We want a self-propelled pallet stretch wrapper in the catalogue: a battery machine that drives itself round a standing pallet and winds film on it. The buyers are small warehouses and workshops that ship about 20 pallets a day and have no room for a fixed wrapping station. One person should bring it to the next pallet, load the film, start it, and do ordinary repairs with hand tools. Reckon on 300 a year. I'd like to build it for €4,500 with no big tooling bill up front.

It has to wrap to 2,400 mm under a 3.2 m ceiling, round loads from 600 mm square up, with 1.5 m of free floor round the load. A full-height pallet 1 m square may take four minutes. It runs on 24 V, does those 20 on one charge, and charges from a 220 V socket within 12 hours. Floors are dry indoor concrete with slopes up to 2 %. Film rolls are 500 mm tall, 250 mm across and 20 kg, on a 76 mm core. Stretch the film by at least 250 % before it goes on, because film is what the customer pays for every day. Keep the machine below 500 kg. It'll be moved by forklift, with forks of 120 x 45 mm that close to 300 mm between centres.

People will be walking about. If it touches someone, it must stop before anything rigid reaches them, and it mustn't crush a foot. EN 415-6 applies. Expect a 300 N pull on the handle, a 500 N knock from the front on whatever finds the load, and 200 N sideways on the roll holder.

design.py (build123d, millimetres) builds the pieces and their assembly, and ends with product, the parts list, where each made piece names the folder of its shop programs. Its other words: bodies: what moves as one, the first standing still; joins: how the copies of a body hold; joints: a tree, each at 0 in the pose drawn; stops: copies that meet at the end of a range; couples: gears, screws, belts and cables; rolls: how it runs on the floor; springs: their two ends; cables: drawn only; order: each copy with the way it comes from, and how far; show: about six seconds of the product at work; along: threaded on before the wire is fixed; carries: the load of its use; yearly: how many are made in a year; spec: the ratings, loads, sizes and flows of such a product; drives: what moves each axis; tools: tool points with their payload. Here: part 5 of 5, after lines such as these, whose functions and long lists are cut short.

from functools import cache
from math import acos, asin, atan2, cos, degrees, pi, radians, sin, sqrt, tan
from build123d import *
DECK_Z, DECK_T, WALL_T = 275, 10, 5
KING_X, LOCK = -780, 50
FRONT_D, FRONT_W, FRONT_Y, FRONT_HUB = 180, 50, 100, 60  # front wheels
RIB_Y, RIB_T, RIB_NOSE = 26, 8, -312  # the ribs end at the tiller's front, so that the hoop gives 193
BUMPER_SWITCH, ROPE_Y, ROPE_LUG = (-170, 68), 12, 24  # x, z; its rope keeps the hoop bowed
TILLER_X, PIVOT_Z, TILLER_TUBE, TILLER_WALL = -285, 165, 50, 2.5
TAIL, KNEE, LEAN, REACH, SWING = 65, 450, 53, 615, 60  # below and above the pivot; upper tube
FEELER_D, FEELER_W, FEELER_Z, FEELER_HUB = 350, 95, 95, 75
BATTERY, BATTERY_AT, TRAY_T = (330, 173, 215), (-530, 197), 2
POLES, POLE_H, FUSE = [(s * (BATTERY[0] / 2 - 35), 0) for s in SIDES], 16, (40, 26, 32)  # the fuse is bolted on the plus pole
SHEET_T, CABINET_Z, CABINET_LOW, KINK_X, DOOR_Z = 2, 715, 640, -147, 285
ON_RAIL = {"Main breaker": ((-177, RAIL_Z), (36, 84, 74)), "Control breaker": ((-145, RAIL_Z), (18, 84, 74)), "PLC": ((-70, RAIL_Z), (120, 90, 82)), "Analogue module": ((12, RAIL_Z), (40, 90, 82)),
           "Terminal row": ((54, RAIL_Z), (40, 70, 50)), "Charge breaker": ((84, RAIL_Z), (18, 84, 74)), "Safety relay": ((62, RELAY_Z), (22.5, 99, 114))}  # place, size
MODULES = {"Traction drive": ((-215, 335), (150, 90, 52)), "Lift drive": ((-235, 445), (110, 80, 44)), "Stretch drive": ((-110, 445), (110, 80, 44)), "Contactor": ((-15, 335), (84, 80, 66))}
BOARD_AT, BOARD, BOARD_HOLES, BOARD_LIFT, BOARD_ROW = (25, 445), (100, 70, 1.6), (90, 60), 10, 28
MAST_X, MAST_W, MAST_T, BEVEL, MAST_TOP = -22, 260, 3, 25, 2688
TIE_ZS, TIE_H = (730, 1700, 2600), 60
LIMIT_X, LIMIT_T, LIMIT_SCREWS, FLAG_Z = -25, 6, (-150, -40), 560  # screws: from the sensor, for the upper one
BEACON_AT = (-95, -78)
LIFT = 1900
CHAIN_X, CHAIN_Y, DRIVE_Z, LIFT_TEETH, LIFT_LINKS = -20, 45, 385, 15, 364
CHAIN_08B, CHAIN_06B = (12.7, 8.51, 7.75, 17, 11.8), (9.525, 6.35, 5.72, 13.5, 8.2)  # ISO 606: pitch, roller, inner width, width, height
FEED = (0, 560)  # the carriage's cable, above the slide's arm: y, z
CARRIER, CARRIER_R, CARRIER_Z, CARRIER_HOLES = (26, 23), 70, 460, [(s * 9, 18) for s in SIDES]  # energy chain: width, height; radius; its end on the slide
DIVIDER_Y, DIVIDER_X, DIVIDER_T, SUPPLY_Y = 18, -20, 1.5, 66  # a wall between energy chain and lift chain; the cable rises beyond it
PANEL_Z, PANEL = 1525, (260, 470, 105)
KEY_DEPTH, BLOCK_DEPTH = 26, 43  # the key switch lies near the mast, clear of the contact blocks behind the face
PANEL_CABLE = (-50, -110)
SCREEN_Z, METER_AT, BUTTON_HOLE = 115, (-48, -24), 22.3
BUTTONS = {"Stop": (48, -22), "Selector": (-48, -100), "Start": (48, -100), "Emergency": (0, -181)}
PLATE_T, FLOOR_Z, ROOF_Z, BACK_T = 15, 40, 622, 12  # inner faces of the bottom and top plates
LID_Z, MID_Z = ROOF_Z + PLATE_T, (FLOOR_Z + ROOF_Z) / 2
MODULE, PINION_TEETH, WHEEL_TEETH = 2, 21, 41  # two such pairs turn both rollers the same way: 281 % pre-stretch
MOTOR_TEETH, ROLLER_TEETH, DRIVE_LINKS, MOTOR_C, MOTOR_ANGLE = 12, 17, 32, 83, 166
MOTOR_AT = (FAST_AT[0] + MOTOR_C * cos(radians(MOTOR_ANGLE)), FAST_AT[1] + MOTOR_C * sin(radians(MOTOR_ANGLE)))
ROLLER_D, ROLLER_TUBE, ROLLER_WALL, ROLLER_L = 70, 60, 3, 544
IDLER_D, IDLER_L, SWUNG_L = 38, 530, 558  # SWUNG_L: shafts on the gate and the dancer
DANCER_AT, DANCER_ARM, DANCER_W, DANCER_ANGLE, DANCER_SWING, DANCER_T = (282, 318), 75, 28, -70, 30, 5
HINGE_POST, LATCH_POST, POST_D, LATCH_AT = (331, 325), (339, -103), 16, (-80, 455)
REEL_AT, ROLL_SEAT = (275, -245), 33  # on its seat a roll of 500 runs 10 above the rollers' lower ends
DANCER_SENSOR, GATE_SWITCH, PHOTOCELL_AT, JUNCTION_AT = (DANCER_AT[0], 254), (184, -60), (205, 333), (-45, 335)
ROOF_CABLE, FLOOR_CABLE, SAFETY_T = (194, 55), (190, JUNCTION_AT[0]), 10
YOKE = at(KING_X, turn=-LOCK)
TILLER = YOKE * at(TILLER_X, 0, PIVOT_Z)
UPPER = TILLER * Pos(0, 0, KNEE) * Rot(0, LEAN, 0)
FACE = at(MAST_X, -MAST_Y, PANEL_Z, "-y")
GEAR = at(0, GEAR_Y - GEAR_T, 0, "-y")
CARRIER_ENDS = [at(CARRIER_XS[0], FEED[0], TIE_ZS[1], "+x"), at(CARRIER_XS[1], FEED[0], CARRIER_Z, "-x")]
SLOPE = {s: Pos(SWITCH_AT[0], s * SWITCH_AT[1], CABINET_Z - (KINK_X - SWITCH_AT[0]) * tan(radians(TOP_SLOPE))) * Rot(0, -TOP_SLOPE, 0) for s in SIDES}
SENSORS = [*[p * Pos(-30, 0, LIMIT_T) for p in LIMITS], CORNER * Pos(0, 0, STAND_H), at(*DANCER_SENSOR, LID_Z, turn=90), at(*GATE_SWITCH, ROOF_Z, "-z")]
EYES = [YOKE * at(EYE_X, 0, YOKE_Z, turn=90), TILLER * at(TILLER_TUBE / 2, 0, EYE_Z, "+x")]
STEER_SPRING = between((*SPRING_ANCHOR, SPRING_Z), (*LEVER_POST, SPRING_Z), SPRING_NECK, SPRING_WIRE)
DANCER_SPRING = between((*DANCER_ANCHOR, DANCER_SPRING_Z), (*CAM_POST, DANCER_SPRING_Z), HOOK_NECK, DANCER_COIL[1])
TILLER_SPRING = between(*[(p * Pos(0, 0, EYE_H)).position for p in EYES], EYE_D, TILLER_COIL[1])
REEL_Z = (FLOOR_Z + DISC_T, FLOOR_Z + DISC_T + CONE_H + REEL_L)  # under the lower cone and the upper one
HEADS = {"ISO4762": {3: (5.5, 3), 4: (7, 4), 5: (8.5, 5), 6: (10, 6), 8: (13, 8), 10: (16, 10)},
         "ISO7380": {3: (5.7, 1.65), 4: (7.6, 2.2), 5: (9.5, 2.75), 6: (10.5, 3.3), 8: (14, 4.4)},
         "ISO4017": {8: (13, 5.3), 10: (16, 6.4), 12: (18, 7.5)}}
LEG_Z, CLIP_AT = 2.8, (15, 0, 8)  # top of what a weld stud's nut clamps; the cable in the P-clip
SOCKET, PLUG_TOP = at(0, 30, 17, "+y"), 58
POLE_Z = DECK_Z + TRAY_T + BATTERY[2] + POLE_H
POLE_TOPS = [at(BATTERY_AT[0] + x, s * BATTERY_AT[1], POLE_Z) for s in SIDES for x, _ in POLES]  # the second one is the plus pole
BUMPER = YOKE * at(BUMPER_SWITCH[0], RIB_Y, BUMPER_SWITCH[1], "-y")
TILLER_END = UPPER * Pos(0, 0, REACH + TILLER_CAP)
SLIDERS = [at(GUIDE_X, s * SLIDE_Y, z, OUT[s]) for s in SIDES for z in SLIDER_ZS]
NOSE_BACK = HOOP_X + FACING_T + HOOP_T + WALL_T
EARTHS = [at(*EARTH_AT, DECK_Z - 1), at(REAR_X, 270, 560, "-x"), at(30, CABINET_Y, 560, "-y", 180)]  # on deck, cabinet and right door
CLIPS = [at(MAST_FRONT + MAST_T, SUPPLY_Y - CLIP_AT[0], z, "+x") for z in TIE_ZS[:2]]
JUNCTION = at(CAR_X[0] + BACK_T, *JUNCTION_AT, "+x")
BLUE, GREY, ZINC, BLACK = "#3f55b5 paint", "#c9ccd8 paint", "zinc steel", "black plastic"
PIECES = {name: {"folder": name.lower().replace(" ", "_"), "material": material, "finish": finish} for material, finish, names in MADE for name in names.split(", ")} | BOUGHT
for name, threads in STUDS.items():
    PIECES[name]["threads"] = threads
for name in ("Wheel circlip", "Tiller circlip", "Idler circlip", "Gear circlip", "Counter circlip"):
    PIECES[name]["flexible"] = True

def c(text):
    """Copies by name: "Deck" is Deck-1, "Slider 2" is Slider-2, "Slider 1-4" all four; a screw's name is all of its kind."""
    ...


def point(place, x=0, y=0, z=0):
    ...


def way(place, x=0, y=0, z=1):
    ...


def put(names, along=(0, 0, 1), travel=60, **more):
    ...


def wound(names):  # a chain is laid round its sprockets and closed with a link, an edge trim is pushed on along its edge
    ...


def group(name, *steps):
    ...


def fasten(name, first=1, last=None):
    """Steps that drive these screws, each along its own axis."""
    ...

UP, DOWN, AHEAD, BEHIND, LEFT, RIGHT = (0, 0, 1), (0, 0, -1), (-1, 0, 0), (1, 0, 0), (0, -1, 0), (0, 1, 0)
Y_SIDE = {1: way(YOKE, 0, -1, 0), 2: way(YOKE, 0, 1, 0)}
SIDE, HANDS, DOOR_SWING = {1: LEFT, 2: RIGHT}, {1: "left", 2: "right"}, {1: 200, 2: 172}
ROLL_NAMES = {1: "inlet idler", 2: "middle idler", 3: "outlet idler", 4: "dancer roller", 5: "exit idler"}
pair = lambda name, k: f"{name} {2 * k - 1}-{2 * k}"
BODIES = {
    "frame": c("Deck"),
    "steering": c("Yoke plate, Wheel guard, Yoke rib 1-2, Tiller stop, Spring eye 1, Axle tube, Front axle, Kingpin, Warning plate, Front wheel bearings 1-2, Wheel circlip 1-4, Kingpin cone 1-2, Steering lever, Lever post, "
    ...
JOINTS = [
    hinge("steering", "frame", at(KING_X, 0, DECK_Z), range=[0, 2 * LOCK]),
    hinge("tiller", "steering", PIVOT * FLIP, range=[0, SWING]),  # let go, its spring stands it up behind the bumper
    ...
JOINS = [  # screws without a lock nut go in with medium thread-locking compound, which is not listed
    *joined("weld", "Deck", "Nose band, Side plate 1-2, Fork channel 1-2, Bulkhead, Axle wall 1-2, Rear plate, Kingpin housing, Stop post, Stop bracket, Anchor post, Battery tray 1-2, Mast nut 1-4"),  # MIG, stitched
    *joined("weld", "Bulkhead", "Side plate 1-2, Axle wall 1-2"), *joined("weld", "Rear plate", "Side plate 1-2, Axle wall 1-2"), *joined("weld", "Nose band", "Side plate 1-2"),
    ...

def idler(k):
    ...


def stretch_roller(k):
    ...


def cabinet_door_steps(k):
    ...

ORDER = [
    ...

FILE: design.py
    group("hoop", put("Bumper hoop"), put("Bumper facing", UP, 110), put("@nose", UP, 110), *fasten("Nose screw")),
    group("yoke", put("Yoke plate"), put("Kingpin", UP), put("Yoke rib 1-2", DOWN, 100), put("Axle tube", Y_SIDE[1], 250), put("Tiller stop", Y_SIDE[1], 80), put("Spring eye 1"), put("Wheel guard", UP, 130),
          put("Warning plate"), put("Bumper switch", DOWN), *fasten("Bumper switch screw"),
          *[put(f"Front wheel centre {k}, Front wheel tread {k}, Front wheel bearings {k}", DOWN, 160) for k in (1, 2)], put("Front axle", Y_SIDE[1], 350), *[put(f"Wheel circlip {k}", Y_SIDE[k], 10) for k in (1, 2)],
          put("@hoop", DOWN, 120), put("Hoop clamp 1-2", DOWN, 100), *fasten("Hoop screw"), put("@feeler"), *fasten("Feeler bolt"), put("Tiller spring")),
    put("Kingpin cup 1, Kingpin cone 1", DOWN), put("Kingpin seal", DOWN), put("@yoke", DOWN, 260), put("Kingpin cup 2, Kingpin cone 2"),
    put("Sensor stand"), put("Proximity switch 3"), *fasten("Corner screw"),
    put("@lever"), put("Kingpin washer"), put("Kingpin nut"), put("Steering spring"),
    # carriage, built on its slide
    *[idler(k) for k in ROLL_NAMES], stretch_roller(1), stretch_roller(2),

    group("gate", put("Film gate"), *[put(f"@{ROLL_NAMES[k]}", AHEAD) for k in (1, 2, 3)], *fasten("Gate screw"), put("Gate actuator", AHEAD), *fasten("Actuator screw"),
          put("Latch case, Latch knob", BEHIND), put("Latch nut", AHEAD, 25), put("Latch tongue", AHEAD, 10), *fasten("Tongue screw", 3),
          put("Carriage post 1", UP, 600), put("Gate spacer 1", DOWN), put("Gate spacer 2")),
    group("dancer", put("Dancer shaft"), put("Dancer arm 1", DOWN), put("Dancer arm 2"), put("@dancer roller", LEFT), *fasten("Dancer screw")),
    group("bottom", put("Bottom plate"), put("Roller bearing outer 1, Roller bearing inner 1"), put("Roller bearing outer 3, Roller bearing inner 3"), put("Dancer bush 1, Stop pin 1-3")),
    group("top", put("Top plate"), put("Counter stud"), put("Dancer bush 2", DOWN), put("Stretch gearmotor, Stretch shaft", DOWN), put("Motor washer 1-4"), *fasten("Motor screw"),
          put("Gate switch", DOWN), put("Proximity switch 4, Photocell, Dancer post"), *fasten("Carriage sensor screw"), *fasten("Photocell screw")),
    group("counter", put("Counter pinion"), put("Counter wheel"), put("Counter bush 1", DOWN), put("Counter bush 2")),
    group("reel", put("Reel tube"), put("Lower cone", DOWN), put("Upper cone")),
    *[group(f"slider {k}", put(f"Slider {k}"), put(pair("Slider insert", k), way(SLIDERS[k - 1], z=-1), 12)) for k in range(1, 5)],
    group("carriage", put("Slide body"), put("Slide rib 1-2, Carrier bracket", AHEAD, 100), put("Slide arm", BEHIND), put("Slide head", BEHIND),
          *[put(f"@slider {k}", way(SLIDERS[k - 1])) for k in range(1, 5)], put("Slider washer 1-4", RIGHT, 10), put("Slider washer 5-8", LEFT, 10), *fasten("Slider screw"),
          put("Chain anchor", AHEAD, 100), *fasten("Anchor bolt"), put("Carrier end 2", AHEAD), *fasten("Carrier screw", 3), put("Slide grommet", BEHIND, 15),
          put("Back plate", BEHIND), *fasten("Carriage bolt"), put("Junction box", BEHIND), *fasten("Junction screw"), put("@bottom", DOWN), *fasten("Bottom screw", 1, 3),
          *[put(name, UP, 700) for name in ("@roller 1", "@roller 2", "@exit idler", "@dancer")], put("@gate", UP, 700, turn={"at": [*HINGE_POST, MID_Z], "axis": UP, "angle": 80}),
          put("Carriage post 2", UP, 700), *fasten("Bottom screw", 4), put("@top", UP, 350), *fasten("Top screw"),
          put("Sprocket spacer 1-2"), put("Roller key 1-2", RIGHT, 8), put("Gear wheel"), put("Gear spacer"), put("Roller sprocket"), put("Roller key 3", RIGHT, 8), put("Pinion"),
          put("Motor key", BEHIND, 8), put("Motor sprocket"), *fasten("Motor set screw"), wound("Stretch chain"),
          put("@counter"), put("Gear circlip 1-2, Counter circlip", UP, 10), put("@cam"), put("Cam set screw", BEHIND, 16), put("Dancer spring"),
          put("Carriage plug", UP, 20), put("Carriage cheek", LEFT), *fasten("Cheek screw"), put("Carriage cover", UP, 130), *fasten("Lid screw"),
          put("Reel spindle"), put("Spindle washer", DOWN), *fasten("Reel screw"), put("Friction disc", UP, 430), put("@reel", UP, 430), put("Reel washer"), put("Reel nut"), put("Safety pad", DOWN)),
    # mast
    *[group(f"limit {k}", put(f"Limit bracket {k}"), put(f"Proximity switch {k}", RIGHT), *fasten("Limit sensor screw", 2 * k - 1, 2 * k)) for k in (1, 2)],
    group("left half", put("Mast left"), put("Cover nut 1-5", BEHIND, 10), put("Panel nut 1-4", RIGHT, 10)),
    group("right half", put("Mast right"), put("Cover nut 6-10", BEHIND, 10), put("Gearbox pad", LEFT)),
    group("ties", put("Mast divider"), put("Mast tie 1-2", AHEAD), put("Weld stud 3-4", BEHIND)),
    group("lift motor", put("Lift gearmotor, Lift shaft"), put("Lift key", AHEAD, 10), put("Lift sprocket", LEFT), *fasten("Lift set screw")),
    group("mast", put("Mast foot"), put("@left half"), put("@right half"), put("Mast tie 3", AHEAD), put("@ties", AHEAD, 150), put("Cable clip 1-2", BEHIND, 20), put("Stud nut 3-4", BEHIND, 20),
          put("Carrier end 1", BEHIND, 20), *fasten("Carrier screw", 1, 2), *fasten("Buffer stud"), put("Buffer 1", UP, 30), put("Guide bar 1-2", UP, 2450), put("Guide shim 1-10", UP, 30), *fasten("Guide screw"),
          put("@limit 1", UP, 2300), put("@limit 2", UP, 450), *fasten("Limit screw"), put("@lift motor", RIGHT, 110), *fasten("Gearbox screw")),
    put("@mast", UP, 150), put("Mast washer 1-4", UP, 10), *fasten("Mast bolt"), put("@carriage", UP, 2700),
    group("idler", put("Idler fork"), put("Idler sprocket, Idler sprocket bearing", DOWN, 100), put("Idler spacer 1-2", DOWN), *fasten("Idler bolt"), put("Idler nut", RIGHT)),
    group("cap", put("Mast cap"), put("Buffer 2", DOWN), *fasten("Buffer screw"), put("Beacon base, Beacon lens, Beacon lid"), *fasten("Beacon screw"), *fasten("Tension bolt"), put("Tension nut 1-2", DOWN), put("Tension nut 3-4", DOWN), put("@idler", DOWN)),
    put("@cap", UP, 150), *fasten("Cap screw"), wound("Lift chain"), {"put": c("Chain clamp"), "path": [[-10, 0, 0], [0, -45, 0], [-200, 0, 0]]}, *fasten("Anchor screw"),
    # electrics and covers
    group("control gear", put("Gear plate"), wound("Window trim"), put("Rail, Relay rail", LEFT), *fasten("Rail screw"), put(", ".join([*ON_RAIL, *MODULES, "Standoff 1-4"]), LEFT, 30),
          *fasten("Module screw"), put("Output board", LEFT), *fasten("Board screw")),
    put("@control gear", UP, 400), *fasten("Gear plate screw"), put("Charger", RIGHT, 150), *fasten("Charger screw"), put("Earth lug 1"), *fasten("Earth screw"),
    *[group(f"door {k}", put(f"{hand.title()} door"), put(pair("Hinge head", k), BEHIND), put(f"Lock case {k}, Lock barrel {k}", SIDE[k]), *fasten("Lock screw", 2 * k - 1, 2 * k),
            *[put(name, LEFT, 20) for name in ("Weld stud 2", "Earth lug 3", "Stud nut 2") if k == 2]) for k, hand in HANDS.items()],
    group("cabinet", put("Cabinet shell"), put("Cabinet front", AHEAD), put("Hinge foot 1-4", BEHIND), put("Rating plate"),
          *[put(name, AHEAD, 20) for name in ("Weld stud 1", "Earth lug 2", "Stud nut 1")], wound("Battery lead trim, Steering wire trim"),
          put("Main switch plate, Main switch knob", way(SLOPE[-1])), put("Main switch contacts", way(SLOPE[-1], z=-1), 20), put("Mains inlet", way(SLOPE[1])), put("Inlet terminals", way(SLOPE[1], z=-1), 20),
          *cabinet_door_steps(1), *cabinet_door_steps(2)),
    put("@cabinet", UP, 2650), *fasten("Back screw"), *fasten("Foot screw"), put("Mast cover", AHEAD), *fasten("Mast cover screw"),
    group("box", put("Panel box"), *[{"put": c(f"Face nut {ks}"), "path": [[0, 5, 0], [x, 0, 0], [0, -20, 0]]} for ks, x in (("1-3", 25), ("4-6", -25))]),
    put("@box", LEFT), *fasten("Panel bolt"), put("Key switch, Key, Key fob", DOWN), put("Key contacts", UP, 20), put("Panel grommet", LEFT, 10),
    group("panel", put("Panel face"), put("Screen case, Screen glass", LEFT), put("Battery meter", LEFT), put("Screen clip, Meter clip", RIGHT),
          *[put(names, LEFT) for names in ("Stop bezel, Stop button", "Start bezel, Start button", "Selector bezel, Selector knob", "Emergency bezel, Emergency button")], put("Stop contacts, Start contacts, Selector contacts, Emergency contacts", RIGHT)),
    put("@panel", LEFT), *fasten("Panel screw"),
    put("Battery 1-2", UP, 420), put("Strap rod 1-2", UP, 20), put("Battery strap", UP, 200), put("Strap nut 1-2", UP, 30), put("Fuse holder"), *fasten("Pole bolt"),
    group("hood", put("Hood wall"), put("Hood roof"), put("Hood brow"), put("Hood lug 1-2", DOWN), put("Hood pull 1", LEFT), put("Hood pull 2", RIGHT)), put("@hood", UP, 460),
    # tiller
    group("tiller", put("Tiller post"), put("Spring eye 2", way(EYES[1]), 20), put("Tiller arm"), put("Grip loop 1", Y_SIDE[1]), put("Grip loop 2", Y_SIDE[2]), put("Tiller cap", way(UPPER)),
          put("Tiller bush", Y_SIDE[1]), put("Tiller switch", way(UPPER)), *fasten("Tiller screw")),
    put("@tiller", UP, 200), put("Tiller pin 1", Y_SIDE[1], 80), put("Tiller buffer"), put("Tiller pin 2", Y_SIDE[1], 80), put("Tiller circlip 1-2", Y_SIDE[2], 10),
]

RED, BLACK_WIRE, GREY_WIRE, ORANGE, EARTH = "#c0281e rubber", "black rubber", "#8b8f94 rubber", "#d9771e rubber", "#7fb52c rubber"


def cable(d, finish, *corners, bend=4):
    """A cable from corner to corner in bends of so many diameters; a name among the corners is the body that carries those after it."""
    body, points = "frame", []
    for item in corners:
        if isinstance(item, str):
            body = item
        else:
            points.append((body, Vector(*item)))
    ways = [(b - a).normalized() for (_, a), (_, b) in zip(points, points[1:])]
    stations = [(*points[0], ways[0])]
    for (body, p), u, v in zip(points[1:-1], ways, ways[1:]):
        back = bend * d * tan(radians(u.get_angle(v)) / 2)
        stations += [(body, p - u * back, u), (body, p + v * back, v)] if back > 0.01 else [(body, p, u)]
    stations.append((*points[-1], ways[-1]))
    stations = [s for s, following in zip(stations, stations[1:]) if (s[1] - following[1]).length > 0.01] + stations[-1:]
    return {"d": d, "finish": finish, "through": [[body, [round(k, 2) for k in p], [round(k, 4) for k in u]] for body, p, u in stations]}


def gear(x, z, out):
    """A point that stands out from the gear plate."""
    return point(GEAR, x, z, out)


def terminal(name, dx=0, row=-1):
    """x, z and height of a terminal of the control gear; on the rail, row 1 is the upper one."""
    if name in ON_RAIL:
        (x, z), (_, tall, deep) = ON_RAIL[name]
        return x + dx, z + row * (tall / 4 + 11.25), 0.7 * deep
    if name == "Output board":
        return BOARD_AT[0] + dx, BOARD_AT[1] + row * (BOARD_ROW + 4), BOARD_LIFT + BOARD[2]
    (x, z), (_, width, high) = MODULES[name]
    return x + dx, z - width / 2 + 7, high - 14


def lead(name, dx, row, out):
    """The first two corners of a cable that leaves a terminal."""
    x, z, high = terminal(name, dx, row)
    return gear(x, z, high), gear(x, z, out)


def jumper(d, finish, a, b, out):
    return cable(d, finish, *lead(*a, out), *lead(*b, out)[::-1])


def over(name, dx, row, out, z, y):
    """From a terminal up over the gear plate and across to y."""
    x = terminal(name, dx)[0]
    return *lead(name, dx, row, out), gear(x, z, out), (x, y, z)


def panel(x, z, depth):
    return point(FACE, x, z, depth)


def panel_link(d, a, b, depth):
    """A lead between the backs of two of the panel's devices."""
    return cable(d, GREY_WIRE, panel(*a), panel(*a[:2], depth), panel(*b[:2], depth), panel(*b))


def to_panel(d, start, lane, dx, dz, end):
    """Into the mast, up behind its front and through its wall to a device of the panel."""
    x, z = MAST_X + PANEL_CABLE[0] + dx, PANEL_Z + PANEL_CABLE[1] + dz
    return cable(d, GREY_WIRE, *start, (x - 45, lane, start[-1][2]), (x - 45, lane, z - 120), (x, lane, z - 60), (x, lane, z), panel(PANEL_CABLE[0] + dx, PANEL_CABLE[1] + dz, 30), panel(*end[:2], 30), panel(*end))


def to_kingpin(start, y):
    """From a terminal through the cabinet's front and down the hollow kingpin."""
    x = KING_X + (y + 40) / 2
    return *over(*start, 650, -190), (-215, -190, 650), (-215, y, 650), (-215, y, 370), (-660, y, 370), (-700, y, 420), (x, 0, 420), "steering", (x, 0, 118)


def to_lug(k, along, out):
    return point(EARTHS[k], along, 0, out), point(EARTHS[k], along, 0, 7)


SUPPLY_X, LEG_XS = point(CLIPS[0], *CLIP_AT)[0], [point(p, z=CARRIER[1] / 2)[0] for p in CARRIER_ENDS]
BOLT_Z, POLE_X = POLE_Z + HEADS["ISO4017"][8][1], [BATTERY_AT[0] + x for x, _ in POLES]
BOX_Y, BOX_Z = JUNCTION_AT[0] + 38, (JUNCTION_AT[1] - 30, JUNCTION_AT[1] + 30)  # the junction box's right side, its bottom and top
BLOCK = {name: (*p, PANEL[2] + SHEET_T - BLOCK_DEPTH) for name, p in BUTTONS.items()}
beside = lambda name, dx: (BLOCK[name][0] + dx, *BLOCK[name][1:])
BY = BATTERY_AT[1]
CABLES = [
    # batteries, fuse, isolator, breakers and contactor: 10 mm2
    cable(7, BLACK_WIRE, (POLE_X[0], -BY, BOLT_Z), (POLE_X[0], -BY, 545), (POLE_X[0], BY, 545), (POLE_X[0], BY, BOLT_Z)),
    cable(7, RED, point(POLE_TOPS[1], FUSE[0], 0, 22), (-316, -BY, 530), (-316, -291, 530), point(SLOPE[-1], 0, -14, -148), point(SLOPE[-1], 0, -14, -58)),
    cable(7, BLACK_WIRE, *lead("Terminal row", -12, 1, 120), gear(-240, 575, 120), (-240, -100, 575), (-300, 150, 555), (POLE_X[1], BY, 555), (POLE_X[1], BY, BOLT_Z)),
    cable(7, RED, *lead("Main breaker", 8, 1, 100), gear(-169, 655, 100), gear(-169, 655, 35), point(SLOPE[-1], 70, 14, -44), point(SLOPE[-1], 25, 14, -44)),
    jumper(7, RED, ("Main breaker", 6, -1), ("Contactor", 20, -1), 112),
    cable(4, RED, *lead("Main breaker", 12, -1, 74), *lead("Control breaker", 5, -1, 74)[::-1], bend=3),  # from the same pole as the contactor
    # drives: plus from the contactor, minus from the terminal row
    *[jumper(d, RED, ("Contactor", dx, -1), (name, at_dx, -1), out) for d, dx, name, at_dx, out in ((7, -21, "Traction drive", 50, 92), (5, -10, "Lift drive", 34, 78), (5, 0, "Stretch drive", 34, 74))],
    *[jumper(d, BLACK_WIRE, ("Terminal row", dx, -1), (name, at_dx, -1), out) for d, dx, name, at_dx, out in ((7, 14, "Traction drive", 38, 102), (5, 3, "Lift drive", 24, 92), (5, -6, "Stretch drive", 24, 70))],
    # controls: supply, set points, run and direction signals, brakes and beacon
    jumper(3, RED, ("Control breaker", 0, 1), ("PLC", -52, 1), 72), jumper(3, BLACK_WIRE, ("Terminal row", 12, 1), ("PLC", 54, 1), 76),
    jumper(4, GREY_WIRE, ("PLC", 52, -1), ("Analogue module", 14, -1), 76), jumper(5, GREY_WIRE, ("PLC", 30, -1), ("Output board", -24, 1), 82),
    jumper(3, BLACK_WIRE, ("Terminal row", -15, -1), ("Output board", 21, 1), 58), jumper(6, GREY_WIRE, ("PLC", -30, -1), ("Stretch drive", -12, -1), 88),
    jumper(4, GREY_WIRE, ("PLC", -42, -1), ("Traction drive", 0, -1), 106), jumper(4, GREY_WIRE, ("PLC", -52, -1), ("Lift drive", 2, -1), 98),
    *[jumper(4, GREY_WIRE, ("Analogue module", dx, -1), (name, 10, -1), out) for dx, name, out in ((-14, "Traction drive", 95), (-6, "Lift drive", 86), (2, "Stretch drive", 80))],
    # safety relay: its supply, the contactor's coil and mirror contact, the brakes' supply, the drives' enable inputs and the PLC; the pad's contact to the lift drive
    *[jumper(4, finish, ("Safety relay", *near), far, out) for finish, near, far, out in (
        (RED, (-9, 1), ("Control breaker", 5, 1), 128), (BLACK_WIRE, (9, 1), ("Terminal row", 8, -1), 98), (RED, (0, 1), ("Output board", 27, 1), 104), (GREY_WIRE, (-4.5, 1), ("PLC", 12, -1), 116),
        (GREY_WIRE, (-9, -1), ("Contactor", 6, -1), 98), (GREY_WIRE, (-4.5, -1), ("Traction drive", 20, -1), 122), (GREY_WIRE, (0, -1), ("Lift drive", 17, -1), 128), (GREY_WIRE, (4.5, -1), ("Stretch drive", -2, -1), 134))],
    jumper(4, GREY_WIRE, ("Stretch drive", -34, -1), ("Lift drive", -5, -1), 62),
    # motors and brakes
    cable(11, BLACK_WIRE, *lead("Traction drive", -20, -1, 110), gear(-77, 395, 118), gear(-77, 395, 26), (-77, -235, 226), (-77, -90, 226), (-77, -90, 164.8)),
    cable(5, GREY_WIRE, *lead("Output board", -28, -1, 50), gear(-64, 392, 50), gear(-64, 365, 26), (-64, -235, 205), (-100, -190, 205), (-100, -190, 170.6)),
    cable(9, BLACK_WIRE, *lead("Lift drive", -15, -1, 72), gear(-258, 530, 72), (-258, 182, 530), (-200, 182, 530), (-200, 182, 480)),
    cable(5, GREY_WIRE, *over("Output board", 0, -1, 108, 680, -170), (-185, -170, 680), (-185, 182, 680), (-185, 182, 560), (-280, 182, 560), (-280, 182, 475)),
    cable(4, GREY_WIRE, *over("PLC", -47, 1, 80, 670, -165), (-192, -165, 670), (-192, 182, 670), (-192, 182, 580), (-294, 182, 580), (-294, 182, 475)),
    # charger, its inhibit contact, and the earth of deck, cabinet and door
    cable(8, ORANGE, point(SLOPE[1], 0, 0, -38), point(SLOPE[1], 0, 0, -110), (-225, 244.5, 420), (-225, 244.5, DECK_Z + 56)),
    cable(7, ORANGE, *over("Charge breaker", 0, 1, 84, 668, -150), (-172, -150, 668), (-172, 244.5, 668), (-172, 244.5, DECK_Z + 56)),
    cable(4, RED, *lead("Charge breaker", 4, -1, 124), gear(-200, 500, 124), point(SLOPE[-1], 14, -14, -120), point(SLOPE[-1], 14, -14, -58)),
    jumper(4, BLACK_WIRE, ("Charge breaker", -4, -1), ("Terminal row", 18, -1), 72),
    cable(4, GREY_WIRE, *over("PLC", -26, 1, 80, 658, -158), (-160, -158, 658), (-160, 244.5, 658), (-160, 244.5, DECK_Z + 56)),
    cable(4, EARTH, point(SLOPE[1], 0, 10, -38), point(SLOPE[1], 0, 10, -140), *to_lug(0, 10, 120)),
    cable(4, EARTH, *to_lug(0, 16, 280)[::-1], *to_lug(1, 10, 40)),
    cable(4, EARTH, *to_lug(1, 16, 60)[::-1], (40, 300, 440), "right door", *to_lug(2, 13, 40)),
    # carriage: one cable rises on two clips, hangs in an energy chain and is plugged into the junction box, which feeds the motor and the sensors
    cable(11, BLACK_WIRE, *over("Stretch drive", -25, -1, 130, 660, -175), (-240, -60, 640), (-240, SUPPLY_Y, 560), (SUPPLY_X, SUPPLY_Y, 560),
          (SUPPLY_X, SUPPLY_Y, TIE_ZS[1] + 90), (LEG_XS[0], FEED[0], TIE_ZS[1] + 90), point(CARRIER_ENDS[0], 0, -26, CARRIER[1] / 2), bend=3),
    cable(CARRIER[1], BLACK, point(CARRIER_ENDS[0], 0, -30, CARRIER[1] / 2), "lift", *[(x, FEED[0], CARRIER_Z - 30 - CARRIER_R) for x in LEG_XS],
          point(CARRIER_ENDS[1], 0, -30, CARRIER[1] / 2), bend=CARRIER_R / CARRIER[1]),
    cable(11, BLACK_WIRE, "lift", point(CARRIER_ENDS[1], 0, -26, CARRIER[1] / 2), (LEG_XS[1], *FEED), (196, *FEED), (196, FEED[0], 505),
          point(JUNCTION * SOCKET, z=PLUG_TOP + 20), point(JUNCTION * SOCKET, z=PLUG_TOP), bend=3),
    cable(8, BLACK_WIRE, "lift", (200, BOX_Y, 320), (200, MOTOR_AT[1], 320), (200, MOTOR_AT[1], ROOF_Z - 230)),
    cable(4, GREY_WIRE, "lift", (208, -70, BOX_Z[1]), (208, -70, ROOF_Z - 24)),
    cable(4, GREY_WIRE, "lift", (*FLOOR_CABLE, BOX_Z[0]), (*FLOOR_CABLE, FLOOR_Z - PLATE_T)),
    *[cable(4, GREY_WIRE, "lift", (ROOF_CABLE[0] + dx, BOX_Y, 355), (ROOF_CABLE[0] + dx, ROOF_CABLE[1], 355), (ROOF_CABLE[0] + dx, ROOF_CABLE[1], 705), (x, y, 705), (x, y, z))
      for dx, x, y, z in ((3, DANCER_SENSOR[0], DANCER_SENSOR[1] + 24, LID_Z + 24), (-3, *PHOTOCELL_AT, LID_Z + 36))],
    # mast: limit switches, beacon and panel
    *[cable(4, GREY_WIRE, *over("PLC", dx, 1, 88, 640, -180), (-175, -110, 640), (-175, y, 640), (-100, y, 640), *rise, point(sensor, -30, 0, 12), point(sensor, 0, 0, 12))
      for dx, y, sensor, rise in ((-40, -66, SENSORS[0], [(-100, -110, 700), (LIMIT_X, -110, 700)]), (-33, -60, SENSORS[1], [(-100, -110, 760), (-100, -110, 2300), (LIMIT_X, -110, 2380)]))],
    cable(5, GREY_WIRE, *over("Output board", 28, -1, 96, 690, -160), (-165, -160, 690), (-165, -55, 650), (BEACON_AT[0], -55, 650), (*BEACON_AT, 800), (*BEACON_AT, MAST_TOP)),
    to_panel(6, (*over("PLC", 10, 1, 110, 632, -172), (-190, -172, 632), (-190, -45, 632)), -45, 0, 6, (-30, SCREEN_Z - 50, PANEL[2] + SHEET_T - 32)),
    to_panel(7, (*over("PLC", 22, 1, 110, 645, -165), (-200, -165, 645), (-200, -36, 645)), -36, 5, -3, beside("Start", -10)),
    to_panel(7, (*over("Safety relay", 4.5, 1, 138, 675, -182), (-180, -182, 675), (-180, -28, 675)), -28, -5, -4, beside("Emergency", -10)),
    panel_link(4, beside("Start", 10), beside("Stop", 10), 22), panel_link(4, beside("Stop", -10), beside("Selector", 10), 22),
    panel_link(4, beside("Selector", -10), (*METER_AT, PANEL[2] + SHEET_T - 25), 24), panel_link(4, beside("Selector", 0), beside("Emergency", 0), 46),
    cable(4, GREY_WIRE, panel(*beside("Emergency", 10)), *[panel(x, z, KEY_DEPTH) for x, z in ((10, -181), (50, -181), (50, -213), (20, -213))]),
    # steering: corner switch, bumper switch and the tiller's buttons
    cable(4, GREY_WIRE, *over("PLC", -20, 1, 100, 650, -195), (-230, -60, 650), (-230, -60, 370), (-690, -60, 370), point(SENSORS[2], -40, -45, 12), point(SENSORS[2], -40, 0, 12), point(SENSORS[2], 0, 0, 12)),
    cable(4, GREY_WIRE, *to_kingpin(("Safety relay", 9, -1, 124), -44), point(YOKE, -60, 12, 118), point(YOKE, -110, 12, BUMPER_SWITCH[1]), point(BUMPER, 28, 0, 14)),
    cable(3, "steel", "steering", point(BUMPER, -70, 0, RIB_Y - ROPE_Y), point(YOKE, NOSE_BACK + ROPE_LUG, ROPE_Y, BUMPER_SWITCH[1])),  # the bumper's rope
    cable(4, GREY_WIRE, *to_kingpin(("PLC", -4, 1, 100), -36), point(YOKE, -60, -12, 118), point(YOKE, -170, -12, 60), point(TILLER, 17, -6, 60 - PIVOT_Z),
          "tiller", point(TILLER, 17, -6, -30), point(TILLER, 17, -6, 60), point(TILLER, 0, 0, 200), point(TILLER, 0, 0, KNEE), point(TILLER_END)),
]


def wrapping(run, lift, dancer):
    """All that turns while the machine runs so far along the load and pays out as much film."""
    turn = lambda d, stages=0: round(degrees(2 * run / d) * (PINION_TEETH / WHEEL_TEETH) ** stages)
    return {"roll": run, "lift": lift, "dancer": dancer, "feeler wheel": turn(FEELER_D), "left front wheel": turn(FRONT_D), "right front wheel": -turn(FRONT_D),
            "reel": turn(250, 2), "inlet idler": -turn(IDLER_D, 2), "middle idler": -turn(IDLER_D, 1), "stretch motor": turn(ROLLER_D * MOTOR_TEETH / ROLLER_TEETH),
            "outlet idler": -turn(IDLER_D), "dancer roller": turn(IDLER_D), "exit idler": -turn(IDLER_D)}


product = {
    "name": "Self-propelled pallet stretch wrapper",
    "yearly": 300,
    "pieces": PIECES,
    "bodies": BODIES,
    "joins": JOINS,
    "joints": JOINTS,
    "stops": [{"joint": joint, "at": value, "between": c(names)} for joint, value, names in (
        ("steering", 0, "Feeler root, Steering buffer"), ("steering", 2 * LOCK, "Steering lever, Stop post"), ("tiller", 0, "Tiller post, Tiller buffer"), ("tiller", SWING, "Tiller post, Tiller stop"),
        ("lift", 0, "Slide rib 1, Buffer 1"), ("lift", LIFT, "Slide rib 2, Buffer 2"), ("film gate", 0, "Film gate, Carriage post 2"), ("film gate", 90, "Film gate, Stop pin 3"),
        ("dancer", 0, "Dancer arm 1, Stop pin 1"), ("dancer", DANCER_SWING, "Dancer arm 1, Stop pin 2"))],
    "couples": [
        # The anchor is no wheel: it is clamped to the chain, and climbs 190.5 in a turn of the sprocket
        {"follows": "lift sprocket", "drive": "lift", "ratio": 360 / (LIFT_TEETH * CHAIN_08B[0]), "between": c("Lift sprocket, Chain anchor"), "belt": "Lift chain-1"},
        {"follows": "idler sprocket", "drive": "lift sprocket", "between": c("Idler sprocket, Lift sprocket"), "belt": "Lift chain-1"},
        {"follows": "fast roller", "drive": "stretch motor", "between": c("Roller sprocket, Motor sprocket"), "belt": "Stretch chain-1"},
        {"follows": "counter gear", "drive": "fast roller", "ratio": -PINION_TEETH / WHEEL_TEETH, "between": c("Counter wheel, Pinion")},
        {"follows": "slow roller", "drive": "counter gear", "ratio": -PINION_TEETH / WHEEL_TEETH, "between": c("Gear wheel, Counter pinion")},
    ],
    "springs": [
        {"copy": "Steering spring-1", "from": ["frame", point(STEER_SPRING[0])], "to": ["steering", point(STEER_SPRING[0], z=STEER_SPRING[1])]},
        {"copy": "Tiller spring-1", "from": ["steering", point(TILLER_SPRING[0])], "to": ["tiller", point(TILLER_SPRING[0], z=TILLER_SPRING[1])]},
        {"copy": "Dancer spring-1", "from": ["lift", point(DANCER_SPRING[0])], "to": ["dancer", point(DANCER_SPRING[0], z=DANCER_SPRING[1])]},
    ],
    "rolls": {"along": AHEAD, "wheels": [[f"{hand} wheel", f"Wheel tyre-{k}"] for k, hand in HANDS.items()]},
    "drives": [
        *[{"joint": f"{hand} wheel", "by": c(f"Transaxle, Half shaft {k}"), "rated": 20, "peak": 45, "speed": 600, "brake": True, "with": f"{HANDS[3 - k]} wheel"}
          for k, hand in HANDS.items()],  # 78 m/min, from one motor through the differential
        {"joint": "lift", "by": c("Lift gearmotor, Lift shaft"), "rated": 1900, "peak": 2800, "speed": 57, "brake": True},  # 3.4 m/min
        {"joint": "stretch motor", "by": c("Stretch gearmotor, Stretch shaft"), "rated": 4.8, "peak": 8, "speed": 3000},  # up to 78 m/min of film
    ],
    "tools": [{"on": "Reel tube-1", "at": [*REEL_AT, REEL_Z[0] + ROLL_SEAT + 250], "payload_kg": 20}],
    "carries": [{"on": c("Lower cone"), "newtons": 200}],
    # Supply: two 12 V 110 Ah batteries in series, with an 80 A fuse on the plus pole; their minus goes to the terminal row. The fused charger (220 V in,
    #   24 V 15 A out) feeds the isolator's battery side through a 25 A breaker, and its contact tells the PLC to stand. The inlet's earth goes to deck, cabinet and right door.
    # Power rail, 24 V 63 A: fuse, isolator, breaker 63 A, contactor 100 A, in 10 mm2. It feeds only the drives:
    #   the traction motor (26 A, 58 A peak) through the traction drive (60 A) and 2 x 6 mm2 down through the deck,
    #   the lift motor (19 A, 28 A peak) through the lift drive (40 A) and 2 x 4 mm2,
    #   the stretch motor (16 A, 27 A peak) through the stretch drive (30 A), 2 x 2.5 mm2 of the carriage's cable and the junction box.
    # Control rail, 24 V: breaker 6 A. It feeds the safety relay and the PLC, and through that the analogue module, screen, meter and sensors.
    # Stop circuit: emergency button, bumper switch and gate switch lie in both channels of the safety relay; the key switch gives it its supply. Its three contacts carry
    #   the contactor's coil (0.4 A), the enable inputs of all three drives, and the supply of the output board (fuse 3 A), which switches the traction brake (1 A),
    #   the lift brake (0.6 A) and the beacon (0.13 A), each by its cable. So a stop cuts the drives twice, and no coasting motor can feed a brake.
    #   The relay stays off until the key is turned on to reset, and only if the contactor's mirror contact shows it open. Its fourth contact tells the PLC,
    #   which clears its outputs and set points and waits for start.
    # Freeing: held at its third position, the selector bridges the bumper switch, and the PLC gives nothing but reverse at a creep. The safety pad lies in the lift drive's
    #   down input and on a PLC input: it stops the descent, which creeps at 15 mm/s over the last 150, and the PLC then raises the carriage.
    #   Without power the brake lever frees the wheels; its switch, in the brake's cable, opens the traction drive's enable.
    # PLC inputs: safety relay, both limit switches, the lift's tooth counter, the corner sensor (0-10 V), start, stop, selector and the tiller's buttons, each by its cable;
    #, the pad and the dancer's sensor (0-10 V), like the gate switch, through the carriage's cable and the stretch drive's through terminals.
    # PLC outputs: run and direction to the traction drive, up and down to the lift drive, run to the stretch drive, three to the output board; 0 V on a set point is standstill.
    # Speeds: the traction drive is set to 55 m/min, from which the brake (1440 N) stops the machine in 185 of the bumper's 193, after 50 ms of delay; the full 78 m/min
    #   is for a fenced floor. The PLC slows it as the steering turns in, counts each peak of the steering angle as a corner, and starts no cycle at full lock.
    #   By hand it drives at 25 m/min, with the carriage raised by 100.
    "cables": CABLES,
    "order": ORDER,
    "show": [
        {"move": {"steering": LOCK}, "seconds": 1},
        {"move": wrapping(900, LIFT, 20), "seconds": 3, "steady": True},
        {"move": wrapping(1500, 0, 8), "seconds": 2.5, "steady": True},
        {"move": {"steering": 0, "dancer": 0}, "seconds": 0.8},
    ],
    "spec": {"grams": 430000, "volts": 24, "watts": 1130,
             "loads": [{"joint": "tiller", "newtons": 300}, {"on": "Feeler tyre-1", "newtons": 500, "way": way(YOKE, 1, 0, 0)}, {"on": "Upper cone-1", "newtons": 200, "way": RIGHT}]},
}
